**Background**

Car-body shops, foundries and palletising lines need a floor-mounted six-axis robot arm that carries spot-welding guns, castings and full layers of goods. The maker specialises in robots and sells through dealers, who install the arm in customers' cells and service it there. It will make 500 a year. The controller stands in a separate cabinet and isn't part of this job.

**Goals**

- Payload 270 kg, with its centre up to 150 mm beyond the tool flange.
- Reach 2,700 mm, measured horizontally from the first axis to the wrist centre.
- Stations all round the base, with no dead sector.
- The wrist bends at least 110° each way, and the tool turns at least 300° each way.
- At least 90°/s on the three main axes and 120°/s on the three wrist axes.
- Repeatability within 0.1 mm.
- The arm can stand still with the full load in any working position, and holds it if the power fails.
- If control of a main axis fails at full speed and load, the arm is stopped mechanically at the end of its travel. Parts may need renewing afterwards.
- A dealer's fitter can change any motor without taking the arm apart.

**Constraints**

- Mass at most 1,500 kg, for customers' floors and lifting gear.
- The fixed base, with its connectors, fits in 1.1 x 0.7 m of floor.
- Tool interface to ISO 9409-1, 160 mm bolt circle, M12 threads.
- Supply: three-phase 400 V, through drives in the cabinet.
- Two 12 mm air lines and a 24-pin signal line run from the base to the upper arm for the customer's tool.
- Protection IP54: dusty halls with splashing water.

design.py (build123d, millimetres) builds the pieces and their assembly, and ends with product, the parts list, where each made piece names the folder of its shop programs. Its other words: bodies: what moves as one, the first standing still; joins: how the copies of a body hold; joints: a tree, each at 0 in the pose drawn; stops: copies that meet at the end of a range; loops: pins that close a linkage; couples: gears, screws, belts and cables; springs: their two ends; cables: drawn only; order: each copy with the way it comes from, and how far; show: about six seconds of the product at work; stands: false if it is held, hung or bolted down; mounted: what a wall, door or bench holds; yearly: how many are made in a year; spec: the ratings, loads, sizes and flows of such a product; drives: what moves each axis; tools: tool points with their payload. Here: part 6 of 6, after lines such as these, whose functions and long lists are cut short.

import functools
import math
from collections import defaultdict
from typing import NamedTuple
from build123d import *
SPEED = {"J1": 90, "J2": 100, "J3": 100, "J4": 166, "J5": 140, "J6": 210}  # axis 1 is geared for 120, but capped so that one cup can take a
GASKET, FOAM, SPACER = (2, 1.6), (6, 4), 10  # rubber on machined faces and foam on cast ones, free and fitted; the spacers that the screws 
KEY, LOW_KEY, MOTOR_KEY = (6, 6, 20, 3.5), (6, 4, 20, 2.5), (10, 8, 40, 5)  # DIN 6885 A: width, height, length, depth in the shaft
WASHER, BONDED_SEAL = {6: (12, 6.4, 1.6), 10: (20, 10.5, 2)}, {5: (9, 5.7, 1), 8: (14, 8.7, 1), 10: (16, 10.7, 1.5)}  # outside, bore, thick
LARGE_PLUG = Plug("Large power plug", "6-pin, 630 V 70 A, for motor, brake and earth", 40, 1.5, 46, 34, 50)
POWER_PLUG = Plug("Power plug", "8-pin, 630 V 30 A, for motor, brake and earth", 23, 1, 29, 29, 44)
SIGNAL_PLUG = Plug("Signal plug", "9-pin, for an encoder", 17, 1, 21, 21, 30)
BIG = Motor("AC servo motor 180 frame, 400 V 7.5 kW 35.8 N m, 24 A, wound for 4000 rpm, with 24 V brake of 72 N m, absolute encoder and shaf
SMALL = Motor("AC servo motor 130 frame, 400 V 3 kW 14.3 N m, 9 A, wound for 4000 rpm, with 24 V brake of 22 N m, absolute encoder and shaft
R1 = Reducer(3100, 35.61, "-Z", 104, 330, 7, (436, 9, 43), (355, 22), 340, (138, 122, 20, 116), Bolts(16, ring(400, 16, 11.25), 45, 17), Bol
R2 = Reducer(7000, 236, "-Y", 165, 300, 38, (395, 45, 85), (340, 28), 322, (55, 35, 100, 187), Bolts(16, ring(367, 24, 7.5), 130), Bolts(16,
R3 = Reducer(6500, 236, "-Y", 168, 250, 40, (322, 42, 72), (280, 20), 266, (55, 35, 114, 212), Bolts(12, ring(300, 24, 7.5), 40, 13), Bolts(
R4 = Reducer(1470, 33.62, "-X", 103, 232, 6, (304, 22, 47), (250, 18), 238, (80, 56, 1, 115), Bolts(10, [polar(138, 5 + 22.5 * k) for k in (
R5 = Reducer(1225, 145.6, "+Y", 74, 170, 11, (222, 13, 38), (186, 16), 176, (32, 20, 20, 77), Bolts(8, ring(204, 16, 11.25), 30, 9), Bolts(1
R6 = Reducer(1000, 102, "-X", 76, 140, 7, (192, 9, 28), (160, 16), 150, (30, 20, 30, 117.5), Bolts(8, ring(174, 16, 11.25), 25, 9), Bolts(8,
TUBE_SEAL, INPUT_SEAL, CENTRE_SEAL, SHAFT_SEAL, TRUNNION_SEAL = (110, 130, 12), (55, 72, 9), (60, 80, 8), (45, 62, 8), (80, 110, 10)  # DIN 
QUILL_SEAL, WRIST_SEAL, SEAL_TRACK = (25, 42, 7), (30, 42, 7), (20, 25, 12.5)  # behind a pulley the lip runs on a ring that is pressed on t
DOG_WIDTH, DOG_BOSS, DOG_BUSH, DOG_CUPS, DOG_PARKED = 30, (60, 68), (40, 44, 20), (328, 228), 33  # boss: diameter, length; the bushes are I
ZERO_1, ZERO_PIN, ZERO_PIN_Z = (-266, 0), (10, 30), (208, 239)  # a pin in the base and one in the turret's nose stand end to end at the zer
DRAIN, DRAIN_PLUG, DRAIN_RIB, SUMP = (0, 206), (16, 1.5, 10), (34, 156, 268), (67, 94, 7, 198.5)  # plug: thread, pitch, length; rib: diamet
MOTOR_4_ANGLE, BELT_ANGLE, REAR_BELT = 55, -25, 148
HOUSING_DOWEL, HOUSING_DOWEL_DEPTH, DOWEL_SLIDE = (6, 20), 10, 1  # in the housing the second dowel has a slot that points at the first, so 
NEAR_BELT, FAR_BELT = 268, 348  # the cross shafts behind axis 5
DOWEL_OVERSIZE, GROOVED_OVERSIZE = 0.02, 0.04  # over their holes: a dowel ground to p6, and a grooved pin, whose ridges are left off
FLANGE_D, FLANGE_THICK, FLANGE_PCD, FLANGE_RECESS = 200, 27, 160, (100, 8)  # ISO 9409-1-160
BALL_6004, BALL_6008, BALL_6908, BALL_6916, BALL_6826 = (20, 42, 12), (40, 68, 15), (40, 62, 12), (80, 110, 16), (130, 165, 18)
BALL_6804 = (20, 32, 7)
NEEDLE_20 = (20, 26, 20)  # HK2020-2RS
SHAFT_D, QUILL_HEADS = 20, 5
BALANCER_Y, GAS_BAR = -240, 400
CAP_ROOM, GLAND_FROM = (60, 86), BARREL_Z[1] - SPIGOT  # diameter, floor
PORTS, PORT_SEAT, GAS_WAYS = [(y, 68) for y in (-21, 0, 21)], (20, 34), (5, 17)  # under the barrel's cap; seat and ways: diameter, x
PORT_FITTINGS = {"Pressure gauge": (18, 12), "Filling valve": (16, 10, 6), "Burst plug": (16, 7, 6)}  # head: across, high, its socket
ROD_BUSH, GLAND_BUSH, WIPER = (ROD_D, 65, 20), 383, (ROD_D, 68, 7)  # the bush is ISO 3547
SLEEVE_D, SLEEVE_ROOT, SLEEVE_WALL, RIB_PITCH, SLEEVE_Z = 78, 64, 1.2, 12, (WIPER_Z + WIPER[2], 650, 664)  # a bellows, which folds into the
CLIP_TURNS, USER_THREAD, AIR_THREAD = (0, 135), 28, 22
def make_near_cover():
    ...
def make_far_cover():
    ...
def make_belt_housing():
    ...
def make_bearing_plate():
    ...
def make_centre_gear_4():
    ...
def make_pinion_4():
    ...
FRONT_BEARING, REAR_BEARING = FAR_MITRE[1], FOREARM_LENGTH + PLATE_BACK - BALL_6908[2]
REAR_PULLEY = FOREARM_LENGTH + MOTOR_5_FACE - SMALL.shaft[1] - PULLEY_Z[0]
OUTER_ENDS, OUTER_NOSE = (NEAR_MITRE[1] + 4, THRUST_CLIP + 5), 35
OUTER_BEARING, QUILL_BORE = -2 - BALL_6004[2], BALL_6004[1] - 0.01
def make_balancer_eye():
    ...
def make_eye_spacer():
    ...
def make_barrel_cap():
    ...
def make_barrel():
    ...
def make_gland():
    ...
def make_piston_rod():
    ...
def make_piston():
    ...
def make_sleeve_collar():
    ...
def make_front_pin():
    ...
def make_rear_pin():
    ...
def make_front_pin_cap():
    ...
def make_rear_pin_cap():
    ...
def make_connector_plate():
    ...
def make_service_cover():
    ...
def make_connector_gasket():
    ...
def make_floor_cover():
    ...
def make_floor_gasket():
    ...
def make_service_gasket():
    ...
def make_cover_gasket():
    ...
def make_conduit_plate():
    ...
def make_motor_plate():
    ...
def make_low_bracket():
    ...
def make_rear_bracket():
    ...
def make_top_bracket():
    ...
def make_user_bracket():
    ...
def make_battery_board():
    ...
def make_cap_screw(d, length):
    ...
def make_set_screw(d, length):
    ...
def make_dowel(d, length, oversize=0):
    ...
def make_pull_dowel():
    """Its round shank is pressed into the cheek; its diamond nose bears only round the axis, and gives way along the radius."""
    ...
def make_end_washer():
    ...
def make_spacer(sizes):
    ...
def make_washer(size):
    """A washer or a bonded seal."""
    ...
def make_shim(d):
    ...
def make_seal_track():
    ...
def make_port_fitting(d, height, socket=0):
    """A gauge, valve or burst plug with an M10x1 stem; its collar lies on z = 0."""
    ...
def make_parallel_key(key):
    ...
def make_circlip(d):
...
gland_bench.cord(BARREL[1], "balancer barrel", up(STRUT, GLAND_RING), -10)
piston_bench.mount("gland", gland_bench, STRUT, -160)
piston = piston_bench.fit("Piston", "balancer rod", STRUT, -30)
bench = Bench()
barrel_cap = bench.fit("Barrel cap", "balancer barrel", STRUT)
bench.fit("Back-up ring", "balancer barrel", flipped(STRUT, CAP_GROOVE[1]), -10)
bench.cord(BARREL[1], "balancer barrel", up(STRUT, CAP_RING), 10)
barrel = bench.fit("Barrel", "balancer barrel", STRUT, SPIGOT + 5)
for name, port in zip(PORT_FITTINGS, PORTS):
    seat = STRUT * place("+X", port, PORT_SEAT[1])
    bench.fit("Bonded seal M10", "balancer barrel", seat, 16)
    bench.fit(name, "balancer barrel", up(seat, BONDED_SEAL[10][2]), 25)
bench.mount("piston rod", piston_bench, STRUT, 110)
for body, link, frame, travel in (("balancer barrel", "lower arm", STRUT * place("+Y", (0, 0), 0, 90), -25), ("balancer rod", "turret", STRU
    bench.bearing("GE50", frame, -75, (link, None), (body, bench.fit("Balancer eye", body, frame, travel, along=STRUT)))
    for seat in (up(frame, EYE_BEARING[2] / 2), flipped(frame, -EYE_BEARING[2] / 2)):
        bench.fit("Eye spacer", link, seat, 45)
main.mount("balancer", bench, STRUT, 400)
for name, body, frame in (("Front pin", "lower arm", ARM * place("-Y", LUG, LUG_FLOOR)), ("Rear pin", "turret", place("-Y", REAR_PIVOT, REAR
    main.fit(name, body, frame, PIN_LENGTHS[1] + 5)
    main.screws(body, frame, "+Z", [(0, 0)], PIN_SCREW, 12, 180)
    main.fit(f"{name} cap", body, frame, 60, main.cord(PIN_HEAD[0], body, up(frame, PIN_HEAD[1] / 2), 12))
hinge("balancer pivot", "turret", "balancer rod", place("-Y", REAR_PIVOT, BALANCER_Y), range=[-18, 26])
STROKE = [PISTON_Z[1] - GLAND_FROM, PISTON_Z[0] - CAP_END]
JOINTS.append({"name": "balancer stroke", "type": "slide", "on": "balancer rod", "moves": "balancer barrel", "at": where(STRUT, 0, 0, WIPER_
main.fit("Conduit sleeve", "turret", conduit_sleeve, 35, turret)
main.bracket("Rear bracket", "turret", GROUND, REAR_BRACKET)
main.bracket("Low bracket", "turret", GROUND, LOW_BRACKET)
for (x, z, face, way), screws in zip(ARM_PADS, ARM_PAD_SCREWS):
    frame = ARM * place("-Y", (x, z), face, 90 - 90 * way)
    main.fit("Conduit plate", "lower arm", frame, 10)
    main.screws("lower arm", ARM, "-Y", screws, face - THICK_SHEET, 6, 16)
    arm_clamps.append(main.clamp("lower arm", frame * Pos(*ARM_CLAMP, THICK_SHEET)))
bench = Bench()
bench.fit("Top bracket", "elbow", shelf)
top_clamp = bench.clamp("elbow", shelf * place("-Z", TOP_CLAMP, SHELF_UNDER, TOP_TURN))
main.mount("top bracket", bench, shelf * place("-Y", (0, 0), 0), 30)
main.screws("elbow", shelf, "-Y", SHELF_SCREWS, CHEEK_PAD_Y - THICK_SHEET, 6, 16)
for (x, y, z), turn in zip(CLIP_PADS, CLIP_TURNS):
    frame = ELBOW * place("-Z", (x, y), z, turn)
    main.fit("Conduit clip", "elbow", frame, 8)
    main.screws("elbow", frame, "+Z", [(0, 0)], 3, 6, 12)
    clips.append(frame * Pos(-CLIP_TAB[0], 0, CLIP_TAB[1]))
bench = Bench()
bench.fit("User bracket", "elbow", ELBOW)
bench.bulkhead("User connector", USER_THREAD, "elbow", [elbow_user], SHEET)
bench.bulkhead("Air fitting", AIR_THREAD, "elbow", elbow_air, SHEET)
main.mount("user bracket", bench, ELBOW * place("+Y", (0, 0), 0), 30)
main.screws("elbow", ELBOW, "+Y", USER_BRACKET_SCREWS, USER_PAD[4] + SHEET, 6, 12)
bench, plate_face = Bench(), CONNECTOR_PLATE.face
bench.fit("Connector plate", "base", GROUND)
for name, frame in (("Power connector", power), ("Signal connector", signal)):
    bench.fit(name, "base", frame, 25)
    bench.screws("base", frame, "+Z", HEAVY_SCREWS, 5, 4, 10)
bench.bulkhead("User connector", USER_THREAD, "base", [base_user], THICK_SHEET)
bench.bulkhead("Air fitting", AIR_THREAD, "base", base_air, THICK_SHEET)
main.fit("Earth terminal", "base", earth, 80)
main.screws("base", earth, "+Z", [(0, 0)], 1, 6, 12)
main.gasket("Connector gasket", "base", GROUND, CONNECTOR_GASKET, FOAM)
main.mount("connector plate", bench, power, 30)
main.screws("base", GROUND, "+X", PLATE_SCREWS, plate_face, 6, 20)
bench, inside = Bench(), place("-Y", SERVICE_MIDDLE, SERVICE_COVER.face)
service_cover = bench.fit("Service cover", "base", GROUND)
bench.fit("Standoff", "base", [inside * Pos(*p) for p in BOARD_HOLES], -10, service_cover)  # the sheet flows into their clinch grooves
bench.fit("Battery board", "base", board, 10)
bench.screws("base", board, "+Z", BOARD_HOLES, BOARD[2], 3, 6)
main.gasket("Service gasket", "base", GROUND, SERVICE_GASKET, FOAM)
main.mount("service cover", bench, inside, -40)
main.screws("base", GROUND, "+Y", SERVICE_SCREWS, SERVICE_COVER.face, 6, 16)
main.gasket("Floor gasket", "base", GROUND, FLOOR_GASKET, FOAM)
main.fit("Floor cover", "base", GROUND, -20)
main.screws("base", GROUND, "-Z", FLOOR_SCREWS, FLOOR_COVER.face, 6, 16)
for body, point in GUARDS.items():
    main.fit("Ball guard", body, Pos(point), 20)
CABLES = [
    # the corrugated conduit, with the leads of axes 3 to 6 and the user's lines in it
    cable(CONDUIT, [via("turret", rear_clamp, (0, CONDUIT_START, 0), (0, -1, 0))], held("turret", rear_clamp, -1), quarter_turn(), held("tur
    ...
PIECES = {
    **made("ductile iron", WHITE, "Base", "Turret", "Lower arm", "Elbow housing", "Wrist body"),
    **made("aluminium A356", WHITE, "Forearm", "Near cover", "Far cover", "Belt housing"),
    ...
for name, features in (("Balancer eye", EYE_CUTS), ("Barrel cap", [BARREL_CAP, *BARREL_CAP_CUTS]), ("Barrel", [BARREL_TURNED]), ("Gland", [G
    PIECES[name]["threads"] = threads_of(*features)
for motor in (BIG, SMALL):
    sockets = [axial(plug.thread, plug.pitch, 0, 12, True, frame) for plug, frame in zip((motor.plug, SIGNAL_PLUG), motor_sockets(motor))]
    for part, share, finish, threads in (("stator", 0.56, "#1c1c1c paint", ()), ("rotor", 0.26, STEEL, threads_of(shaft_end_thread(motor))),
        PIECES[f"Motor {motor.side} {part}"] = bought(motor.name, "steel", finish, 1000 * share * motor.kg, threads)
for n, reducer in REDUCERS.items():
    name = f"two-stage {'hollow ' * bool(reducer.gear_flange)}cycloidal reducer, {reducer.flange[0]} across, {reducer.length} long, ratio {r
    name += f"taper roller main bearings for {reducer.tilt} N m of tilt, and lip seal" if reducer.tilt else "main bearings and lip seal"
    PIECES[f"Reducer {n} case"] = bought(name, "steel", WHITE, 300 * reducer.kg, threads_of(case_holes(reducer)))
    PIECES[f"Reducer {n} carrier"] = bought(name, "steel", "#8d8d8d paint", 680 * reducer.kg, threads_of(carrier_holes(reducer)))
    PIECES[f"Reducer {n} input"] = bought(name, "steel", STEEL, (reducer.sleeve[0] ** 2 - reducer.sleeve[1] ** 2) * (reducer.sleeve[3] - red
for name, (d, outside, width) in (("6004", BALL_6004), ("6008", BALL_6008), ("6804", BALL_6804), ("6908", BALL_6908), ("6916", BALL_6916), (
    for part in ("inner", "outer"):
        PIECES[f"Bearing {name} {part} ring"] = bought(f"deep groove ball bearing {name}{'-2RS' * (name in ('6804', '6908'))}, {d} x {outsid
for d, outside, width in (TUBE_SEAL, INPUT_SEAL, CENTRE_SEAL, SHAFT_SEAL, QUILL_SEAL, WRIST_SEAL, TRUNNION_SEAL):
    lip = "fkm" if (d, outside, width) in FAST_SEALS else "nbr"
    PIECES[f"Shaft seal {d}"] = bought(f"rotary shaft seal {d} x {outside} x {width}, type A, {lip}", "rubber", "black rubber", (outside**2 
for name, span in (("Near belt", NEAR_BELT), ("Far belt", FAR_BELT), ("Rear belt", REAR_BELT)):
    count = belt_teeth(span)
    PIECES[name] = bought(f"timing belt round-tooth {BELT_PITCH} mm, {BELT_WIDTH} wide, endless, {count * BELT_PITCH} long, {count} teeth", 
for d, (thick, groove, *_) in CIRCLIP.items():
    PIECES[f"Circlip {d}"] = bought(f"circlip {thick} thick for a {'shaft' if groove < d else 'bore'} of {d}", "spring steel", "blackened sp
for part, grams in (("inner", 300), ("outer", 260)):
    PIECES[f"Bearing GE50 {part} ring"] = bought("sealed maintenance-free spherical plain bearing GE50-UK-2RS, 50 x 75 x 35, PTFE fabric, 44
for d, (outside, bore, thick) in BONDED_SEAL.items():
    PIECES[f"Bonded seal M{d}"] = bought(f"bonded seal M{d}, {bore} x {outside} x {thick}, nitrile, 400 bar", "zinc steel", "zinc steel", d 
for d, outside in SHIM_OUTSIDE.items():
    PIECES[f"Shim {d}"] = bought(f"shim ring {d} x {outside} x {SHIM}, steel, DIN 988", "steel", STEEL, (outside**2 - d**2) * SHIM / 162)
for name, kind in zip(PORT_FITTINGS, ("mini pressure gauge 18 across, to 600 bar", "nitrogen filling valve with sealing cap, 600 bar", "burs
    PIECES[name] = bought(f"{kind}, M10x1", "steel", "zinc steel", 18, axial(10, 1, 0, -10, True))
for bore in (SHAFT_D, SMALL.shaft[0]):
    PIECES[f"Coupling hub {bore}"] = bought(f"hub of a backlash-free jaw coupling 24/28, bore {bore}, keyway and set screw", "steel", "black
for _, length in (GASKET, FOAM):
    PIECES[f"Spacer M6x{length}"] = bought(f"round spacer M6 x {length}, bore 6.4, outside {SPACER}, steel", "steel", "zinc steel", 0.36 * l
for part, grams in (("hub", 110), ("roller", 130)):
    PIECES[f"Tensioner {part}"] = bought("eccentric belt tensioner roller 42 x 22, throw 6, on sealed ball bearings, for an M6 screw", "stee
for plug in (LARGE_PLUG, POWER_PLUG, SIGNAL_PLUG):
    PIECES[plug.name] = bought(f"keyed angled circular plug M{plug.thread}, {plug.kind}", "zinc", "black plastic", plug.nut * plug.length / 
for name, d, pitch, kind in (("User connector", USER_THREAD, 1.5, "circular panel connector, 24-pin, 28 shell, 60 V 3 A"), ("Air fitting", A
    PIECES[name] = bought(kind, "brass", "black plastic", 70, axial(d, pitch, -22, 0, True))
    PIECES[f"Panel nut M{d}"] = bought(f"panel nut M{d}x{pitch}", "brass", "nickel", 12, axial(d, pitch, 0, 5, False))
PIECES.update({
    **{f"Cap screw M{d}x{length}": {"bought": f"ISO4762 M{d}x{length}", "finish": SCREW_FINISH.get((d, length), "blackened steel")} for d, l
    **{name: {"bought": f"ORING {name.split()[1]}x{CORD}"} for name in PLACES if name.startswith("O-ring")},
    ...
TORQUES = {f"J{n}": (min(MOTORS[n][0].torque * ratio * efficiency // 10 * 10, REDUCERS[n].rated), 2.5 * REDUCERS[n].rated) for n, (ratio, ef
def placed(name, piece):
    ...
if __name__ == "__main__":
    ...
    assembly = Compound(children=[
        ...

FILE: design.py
        *placed("Near cover", make_near_cover()),  # Near cover
        *placed("Cover gasket", make_cover_gasket()),  # Cover gasket
        *placed("Far cover", make_far_cover()),  # Far cover
        *placed("Centre gear 4", make_centre_gear_4()),  # Centre gear 4
        *placed("Pinion 4", make_pinion_4()),  # Pinion 4
        *placed("Bearing plate", make_bearing_plate()),  # Bearing plate
        *placed("Motor plate", make_motor_plate()),  # Motor plate
        *placed("Belt housing", make_belt_housing()),  # Belt housing
        *placed("Piston rod", make_piston_rod()),  # Piston rod
        *placed("Sleeve collar", make_sleeve_collar()),  # Sleeve collar
        *placed("Ribbed sleeve", make_ribbed_sleeve()),  # Ribbed sleeve
        *placed("Gland", make_gland()),  # Gland
        *placed("Piston", make_piston()),  # Piston
        *placed("Barrel", make_barrel()),  # Barrel
        *placed("Barrel cap", make_barrel_cap()),  # Barrel cap
        *placed("Balancer eye", make_balancer_eye()),  # Balancer eye
        *placed("Eye spacer", make_eye_spacer()),  # Eye spacer
        *placed("Front pin", make_front_pin()),  # Front pin
        *placed("Front pin cap", make_front_pin_cap()),  # Front pin cap
        *placed("Rear pin", make_rear_pin()),  # Rear pin
        *placed("Rear pin cap", make_rear_pin_cap()),  # Rear pin cap
        *placed("Rear bracket", make_rear_bracket()),  # Rear bracket
        *placed("Low bracket", make_low_bracket()),  # Low bracket
        *placed("Conduit plate", make_conduit_plate()),  # Conduit plate
        *placed("Top bracket", make_top_bracket()),  # Top bracket
        *placed("User bracket", make_user_bracket()),  # User bracket
        *placed("Connector plate", make_connector_plate()),  # Connector plate
        *placed("Connector gasket", make_connector_gasket()),  # Connector gasket
        *placed("Service cover", make_service_cover()),  # Service cover
        *placed("Battery board", make_battery_board()),  # Battery board
        *placed("Service gasket", make_service_gasket()),  # Service gasket
        *placed("Floor gasket", make_floor_gasket()),  # Floor gasket
        *placed("Floor cover", make_floor_cover()),  # Floor cover
        *placed("Edge guard", make_edge_guard()),  # Edge guard
        *placed("Cable clamp", make_cable_clamp()),  # Cable clamp
        *placed("Zero pin", make_dowel(*ZERO_PIN, GROOVED_OVERSIZE)),  # Zero pin
        *placed("Dog bush", make_wrapped_bush(DOG_BUSH)),  # Dog bush
        *placed("Drain plug", make_set_screw(*DRAIN_PLUG[::2])),  # Drain plug
        *placed("Set screw M6x10", make_set_screw(6, 10)),  # Set screw M6x10
        *placed("Reducer 1 case", make_reducer_case(R1)),  # Reducer 1 case
        *placed("Reducer 1 carrier", make_reducer_carrier(R1)),  # Reducer 1 carrier
        *placed("Reducer 1 input", make_reducer_input(R1)),  # Reducer 1 input
        *placed("O-ring 350", make_o_ring(350)),  # O-ring 350
        *placed("O-ring 317", make_o_ring(317)),  # O-ring 317
        *placed("O-ring 205", make_o_ring(205)),  # O-ring 205
        *placed("Bearing 6826 inner ring", make_bearing_ring(BALL_6826, outer=False)),  # Bearing 6826 inner ring
        *placed("Bearing 6826 outer ring", make_bearing_ring(BALL_6826, outer=True)),  # Bearing 6826 outer ring
        *placed("Shaft seal 110", make_shaft_seal(TUBE_SEAL)),  # Shaft seal 110
        *placed("Grease plug", make_set_screw(10, 8)),  # Grease plug
        *placed("Motor 180 stator", make_motor_stator(BIG)),  # Motor 180 stator

        *placed("Motor 180 rotor", make_motor_rotor(BIG)),  # Motor 180 rotor
        *placed("Motor 180 brake", make_motor_brake(BIG)),  # Motor 180 brake
        *placed("Motor 180 encoder", make_motor_encoder(BIG)),  # Motor 180 encoder
        *placed("O-ring 108", make_o_ring(108)),  # O-ring 108
        *placed("Large power plug", make_motor_plug(LARGE_PLUG)),  # Large power plug
        *placed("Power plug", make_motor_plug(POWER_PLUG)),  # Power plug
        *placed("Signal plug", make_motor_plug(SIGNAL_PLUG)),  # Signal plug
        *placed("Reducer 2 case", make_reducer_case(R2)),  # Reducer 2 case
        *placed("Reducer 2 carrier", make_reducer_carrier(R2)),  # Reducer 2 carrier
        *placed("Reducer 2 input", make_reducer_input(R2)),  # Reducer 2 input
        *placed("O-ring 335", make_o_ring(335)),  # O-ring 335
        *placed("O-ring 287", make_o_ring(287)),  # O-ring 287
        *placed("Shaft seal 55", make_shaft_seal(INPUT_SEAL)),  # Shaft seal 55
        *placed("Reducer 3 case", make_reducer_case(R3)),  # Reducer 3 case
        *placed("Reducer 3 carrier", make_reducer_carrier(R3)),  # Reducer 3 carrier
        *placed("Reducer 3 input", make_reducer_input(R3)),  # Reducer 3 input
        *placed("O-ring 275", make_o_ring(275)),  # O-ring 275
        *placed("O-ring 237", make_o_ring(237)),  # O-ring 237
        *placed("Bearing 6916 inner ring", make_bearing_ring(BALL_6916, outer=False)),  # Bearing 6916 inner ring
        *placed("Bearing 6916 outer ring", make_bearing_ring(BALL_6916, outer=True)),  # Bearing 6916 outer ring
        *placed("Shaft seal 80", make_shaft_seal(TRUNNION_SEAL)),  # Shaft seal 80
        *placed("O-ring 75", make_o_ring(75)),  # O-ring 75
        *placed("Bearing 6004 inner ring", make_bearing_ring(BALL_6004, outer=False)),  # Bearing 6004 inner ring
        *placed("Bearing 6004 outer ring", make_bearing_ring(BALL_6004, outer=True)),  # Bearing 6004 outer ring
        *placed("Shaft seal 30", make_shaft_seal(WRIST_SEAL)),  # Shaft seal 30
        *placed("Seal track", make_seal_track()),  # Seal track
        *placed("Shaft seal 25", make_shaft_seal(QUILL_SEAL)),  # Shaft seal 25
        *placed("Shim 20", make_shim(SHAFT_D)),  # Shim 20
        *placed("Shim 35", make_shim(OUTER_NOSE)),  # Shim 35
        *placed("Key 6x6", make_parallel_key(KEY)),  # Key 6x6
        *placed("Mitre gear", make_mitre_gear(SHAFT_D, 32, KEY)),  # Mitre gear
        *placed("Circlip 20", make_circlip(20)),  # Circlip 20
        *placed("Reducer 6 case", make_reducer_case(R6)),  # Reducer 6 case
        *placed("Reducer 6 carrier", make_reducer_carrier(R6)),  # Reducer 6 carrier
        *placed("Reducer 6 input", make_reducer_input(R6)),  # Reducer 6 input
        *placed("O-ring 155", make_o_ring(155)),  # O-ring 155
        *placed("O-ring 127", make_o_ring(127)),  # O-ring 127
        *placed("Reducer 5 case", make_reducer_case(R5)),  # Reducer 5 case
        *placed("Reducer 5 carrier", make_reducer_carrier(R5)),  # Reducer 5 carrier
        *placed("Reducer 5 input", make_reducer_input(R5)),  # Reducer 5 input
        *placed("O-ring 181", make_o_ring(181)),  # O-ring 181
        *placed("O-ring 157", make_o_ring(157)),  # O-ring 157
        *placed("Bearing 6008 inner ring", make_bearing_ring(BALL_6008, outer=False)),  # Bearing 6008 inner ring
        *placed("Bearing 6008 outer ring", make_bearing_ring(BALL_6008, outer=True)),  # Bearing 6008 outer ring
        *placed("Circlip 68", make_circlip(68)),  # Circlip 68
        *placed("Shaft seal 45", make_shaft_seal(SHAFT_SEAL)),  # Shaft seal 45
        *placed("O-ring 79", make_o_ring(79)),  # O-ring 79
        *placed("Needle bearing 20", make_needle_bearing(NEEDLE_20)),  # Needle bearing 20
        *placed("Key 6x4", make_parallel_key(LOW_KEY)),  # Key 6x4
        *placed("Hollow mitre gear", make_mitre_gear(OUTER_NOSE, 46, LOW_KEY)),  # Hollow mitre gear
        *placed("Circlip 35", make_circlip(35)),  # Circlip 35
        *placed("Bearing 6804 inner ring", make_bearing_ring(BALL_6804, outer=False)),  # Bearing 6804 inner ring
        *placed("Bearing 6804 outer ring", make_bearing_ring(BALL_6804, outer=True)),  # Bearing 6804 outer ring
        *placed("Circlip 32", make_circlip(32)),  # Circlip 32
        *placed("Bonded seal M5", make_washer(BONDED_SEAL[5])),  # Bonded seal M5
        *placed("Bonded seal M8", make_washer(BONDED_SEAL[8])),  # Bonded seal M8
        *placed("Bonded seal M10", make_washer(BONDED_SEAL[10])),  # Bonded seal M10
        *placed("Washer M6", make_washer(WASHER[6])),  # Washer M6
        *placed("Washer M10", make_washer(WASHER[10])),  # Washer M10
        *placed("Carrier dowel", make_pull_dowel()),  # Carrier dowel
        *placed("Pulley", make_pulley(SHAFT_D, 30, OUTER_BEARING + BALL_6004[2] + SEAL_TRACK[2], KEY)),  # Pulley
        *placed("Near belt", make_belt(NEAR_BELT, pressed=True)),  # Near belt
        *placed("Tensioner hub", make_tensioner_hub()),  # Tensioner hub
        *placed("Tensioner roller", make_tensioner_roller()),  # Tensioner roller
        *placed("Far belt", make_belt(FAR_BELT, pressed=True)),  # Far belt
        *placed("Cover O-ring", make_cover_ring()),  # Cover O-ring
        *placed("Spacer M6x1.6", make_spacer(GASKET)),  # Spacer M6x1.6
        *placed("Reducer 4 case", make_reducer_case(R4)),  # Reducer 4 case
        *placed("Reducer 4 carrier", make_reducer_carrier(R4)),  # Reducer 4 carrier
        *placed("Reducer 4 input", make_reducer_input(R4)),  # Reducer 4 input
        *placed("O-ring 245", make_o_ring(245)),  # O-ring 245
        *placed("O-ring 219", make_o_ring(219)),  # O-ring 219
        *placed("O-ring 147", make_o_ring(147)),  # O-ring 147
        *placed("O-ring 67", make_o_ring(67)),  # O-ring 67
        *placed("Shaft seal 60", make_shaft_seal(CENTRE_SEAL)),  # Shaft seal 60
        *placed("Motor 130 stator", make_motor_stator(SMALL)),  # Motor 130 stator
        *placed("Motor 130 rotor", make_motor_rotor(SMALL)),  # Motor 130 rotor
        *placed("Motor 130 brake", make_motor_brake(SMALL)),  # Motor 130 brake
        *placed("Motor 130 encoder", make_motor_encoder(SMALL)),  # Motor 130 encoder
        *placed("End washer", make_end_washer()),  # End washer
        *placed("O-ring 104", make_o_ring(104)),  # O-ring 104
        *placed("Housing dowel", make_dowel(*HOUSING_DOWEL)),  # Housing dowel
        *placed("Bearing 6908 inner ring", make_bearing_ring(BALL_6908, outer=False)),  # Bearing 6908 inner ring
        *placed("Bearing 6908 outer ring", make_bearing_ring(BALL_6908, outer=True)),  # Bearing 6908 outer ring
        *placed("Shaft pulley", make_pulley(BALL_6908[0], 46, REAR_BEARING + BALL_6908[2] - REAR_PULLEY, LOW_KEY)),  # Shaft pulley
        *placed("Circlip 40", make_circlip(40)),  # Circlip 40
        *placed("Rear belt", make_belt(REAR_BELT)),  # Rear belt
        *placed("Motor pulley", make_pulley(SMALL.shaft[0], 40, -2, KEY, on_motor=True)),  # Motor pulley
        *placed("Coupling hub 20", make_coupling_hub(SHAFT_D)),  # Coupling hub 20
        *placed("Coupling spider", make_coupling_spider()),  # Coupling spider
        *placed("Coupling hub 22", make_coupling_hub(SMALL.shaft[0])),  # Coupling hub 22
        *placed("Window plug", make_window_plug()),  # Window plug
        *placed("Sleeve clamp", make_sleeve_clamp()),  # Sleeve clamp
        *placed("Rod seal", make_rod_seal()),  # Rod seal
        *placed("Rod bush", make_wrapped_bush(ROD_BUSH)),  # Rod bush
        *placed("Wiper", make_shaft_seal(WIPER)),  # Wiper
        *placed("Back-up ring", make_back_up_ring()),  # Back-up ring
        *placed("O-ring 71", make_o_ring(71)),  # O-ring 71
        *placed("O-ring 65", make_o_ring(65)),  # O-ring 65
        *placed("Pressure gauge", make_port_fitting(*PORT_FITTINGS["Pressure gauge"])),  # Pressure gauge
        *placed("Filling valve", make_port_fitting(*PORT_FITTINGS["Filling valve"])),  # Filling valve
        *placed("Burst plug", make_port_fitting(*PORT_FITTINGS["Burst plug"])),  # Burst plug
        *placed("Bearing GE50 inner ring", make_spherical_ring(outer=False)),  # Bearing GE50 inner ring
        *placed("Bearing GE50 outer ring", make_spherical_ring(outer=True)),  # Bearing GE50 outer ring
        *placed("Conduit sleeve", make_conduit_sleeve()),  # Conduit sleeve
        *placed("Conduit clamp", make_conduit_clamp()),  # Conduit clamp
        *placed("Conduit clip", make_conduit_clip()),  # Conduit clip
        *placed("User connector", make_bulkhead(USER_THREAD, 20)),  # User connector
        *placed("Panel nut M28", make_panel_nut(USER_THREAD)),  # Panel nut M28
        *placed("Air fitting", make_bulkhead(AIR_THREAD, 12.2)),  # Air fitting
        *placed("Panel nut M22", make_panel_nut(AIR_THREAD)),  # Panel nut M22
        *placed("Power connector", make_heavy_connector()),  # Power connector
        *placed("Signal connector", make_heavy_connector()),  # Signal connector
        *placed("Earth terminal", make_ring_terminal()),  # Earth terminal
        *placed("Spacer M6x4", make_spacer(FOAM)),  # Spacer M6x4
        *placed("Standoff", make_standoff()),  # Standoff
        *placed("Ball guard", make_ball_guard()),  # Ball guard
        *placed("Cap screw M3x6", make_cap_screw(3, 6)),  # Cap screw M3x6
        *placed("Cap screw M4x10", make_cap_screw(4, 10)),  # Cap screw M4x10
        *placed("Cap screw M5x12", make_cap_screw(5, 12)),  # Cap screw M5x12
        *placed("Cap screw M6x12", make_cap_screw(6, 12)),  # Cap screw M6x12
        *placed("Cap screw M6x16", make_cap_screw(6, 16)),  # Cap screw M6x16
        *placed("Cap screw M6x20", make_cap_screw(6, 20)),  # Cap screw M6x20
        *placed("Cap screw M6x25", make_cap_screw(6, 25)),  # Cap screw M6x25
        *placed("Cap screw M6x30", make_cap_screw(6, 30)),  # Cap screw M6x30
        *placed("Cap screw M6x40", make_cap_screw(6, 40)),  # Cap screw M6x40
        *placed("Cap screw M8x16", make_cap_screw(8, 16)),  # Cap screw M8x16
        *placed("Cap screw M8x20", make_cap_screw(8, 20)),  # Cap screw M8x20
        *placed("Cap screw M8x25", make_cap_screw(8, 25)),  # Cap screw M8x25
        *placed("Cap screw M8x30", make_cap_screw(8, 30)),  # Cap screw M8x30
        *placed("Cap screw M8x50", make_cap_screw(8, 50)),  # Cap screw M8x50
        *placed("Cap screw M8x65", make_cap_screw(8, 65)),  # Cap screw M8x65
        *placed("Cap screw M8x70", make_cap_screw(8, 70)),  # Cap screw M8x70
        *placed("Cap screw M10x50", make_cap_screw(10, 50)),  # Cap screw M10x50
        *placed("Cap screw M10x120", make_cap_screw(10, 120)),  # Cap screw M10x120
        *placed("Cap screw M12x30", make_cap_screw(12, 30)),  # Cap screw M12x30
        *placed("Cap screw M12x35", make_cap_screw(12, 35)),  # Cap screw M12x35
        *placed("Cap screw M12x40", make_cap_screw(12, 40)),  # Cap screw M12x40
        *placed("Cap screw M12x60", make_cap_screw(12, 60)),  # Cap screw M12x60
        *placed("Cap screw M12x110", make_cap_screw(12, 110)),  # Cap screw M12x110
        *placed("Cap screw M12x180", make_cap_screw(12, 180)),  # Cap screw M12x180
        *placed("Cap screw M16x45", make_cap_screw(16, 45)),  # Cap screw M16x45
        *placed("Cap screw M16x60", make_cap_screw(16, 60)),  # Cap screw M16x60
        *placed("Cap screw M16x130", make_cap_screw(16, 130)),  # Cap screw M16x130
        *placed("Cap screw M16x160", make_cap_screw(16, 160)),  # Cap screw M16x160
    ])

product = {
    "name": "Six-axis heavy payload robot arm, 270 kg, reach 2700",
    "yearly": 500,
    "pieces": PIECES,
    "bodies": dict(BODIES),
    "joins": JOINS,

    "joints": JOINTS,
    "stops": [{"joint": "stop dog", "at": end, "between": [cup, base]} for end, cup in zip(DOG_RANGE, dog_cups)]
    + [{"joint": "balancer stroke", "at": STROKE[0], "between": [piston, gland]}, {"joint": "balancer stroke", "at": STROKE[1], "between": [piston, barrel_cap]}],
    # the bellows is moulded longer than it ever sits, so it keeps its lip on the gland as it folds; it takes no part of the load
    "springs": [{"copy": bellows, "from": ["balancer barrel", where(STRUT, 0, 0, SLEEVE_Z[0])], "to": ["balancer rod", where(STRUT, 0, 0, SLEEVE_Z[2])]}],
    "loops": [{"between": ["balancer barrel", "lower arm"], "at": where(STRUT), "axis": [0, 1, 0]}],
    "couples": COUPLES,
    "drives": [{"joint": name, "by": MOTORS[n][3][:2], "rated": rated, "peak": peak, "speed": SPEED[name], "brake": True, **({"with": "J4"} if n > 4 else {})}  # motor 6 turns with axis 5 as well
               for n, (name, (rated, peak)) in enumerate(TORQUES.items(), 1)],
    "tools": [{"on": flange, "at": where(TOOL), "payload_kg": 270}],
    # Rails, all from the controller's cabinet, whose two-channel stop circuit cuts the drives and drops the brakes:
    #   400 V three-phase, one drive for each motor: 24 A (62 A peak) to motors 1 to 3 on 4 mm2 and M40 plugs, 9 A (22 A peak) to motors 4 to 6 on 1 mm2 and M23 plugs; power connector, power leads
    #   24 V brakes, one output for each, 1.3 A on motors 1 to 3 and 0.8 A on 4 to 6; a pair in the same power leads
    #   5 V encoders, 0.15 A each, one RS-485 input for each; signal connector, signal leads, M17 plugs
    #   3.6 V encoder backup, 0.3 mA in all, from the fused cells on the battery board to the signal connector, and on in the signal leads
    #   24 V user signals, 3 A a pin, from the base's user connector to the elbow's; two air hoses beside them
    #   earth from the power connector to a screw of its own in the base, to the connector plate through the housings, and to each motor in its power lead
    "cables": CABLES,
    "order": GROUPS + list(main),
    "show": [
        {"move": {"J1": 50, "J2": 75, "J3": 15, "J5": -15}, "seconds": 1.5},
        {"move": {"J1": 50, "J2": 90, "J3": -5, "J5": -20, "J6": 90}, "seconds": 0.8},
        {"move": {"J1": -40, "J2": 40, "J3": -25, "J4": 90, "J5": 40, "J6": -90}, "seconds": 2},
        {"move": {"J1": 0, "J2": 0, "J3": 0, "J4": 0, "J5": 0, "J6": 0}, "seconds": 1.7},
    ],
    "stands": False,
    "mounted": [base],
    "spec": {"grams": 1360000, "volts": 400, "ip": 54, "mates": [[flange, f"PCD {FLANGE_PCD}"]],
             "loads": [{"on": flange, "newtons": 2650, "way": [0, 0, -1], "at": where(TOOL)}, {"in": barrel, "bar": GAS_BAR}],
             "flows": [{"of": "nitrogen", "bar": GAS_BAR, "in": where(STRUT, 22, *PORTS[1]), "out": where(STRUT, 34, 0, GLAND_FROM - 6), "bore": 4}]},  # from the filling valve to behind the piston
}
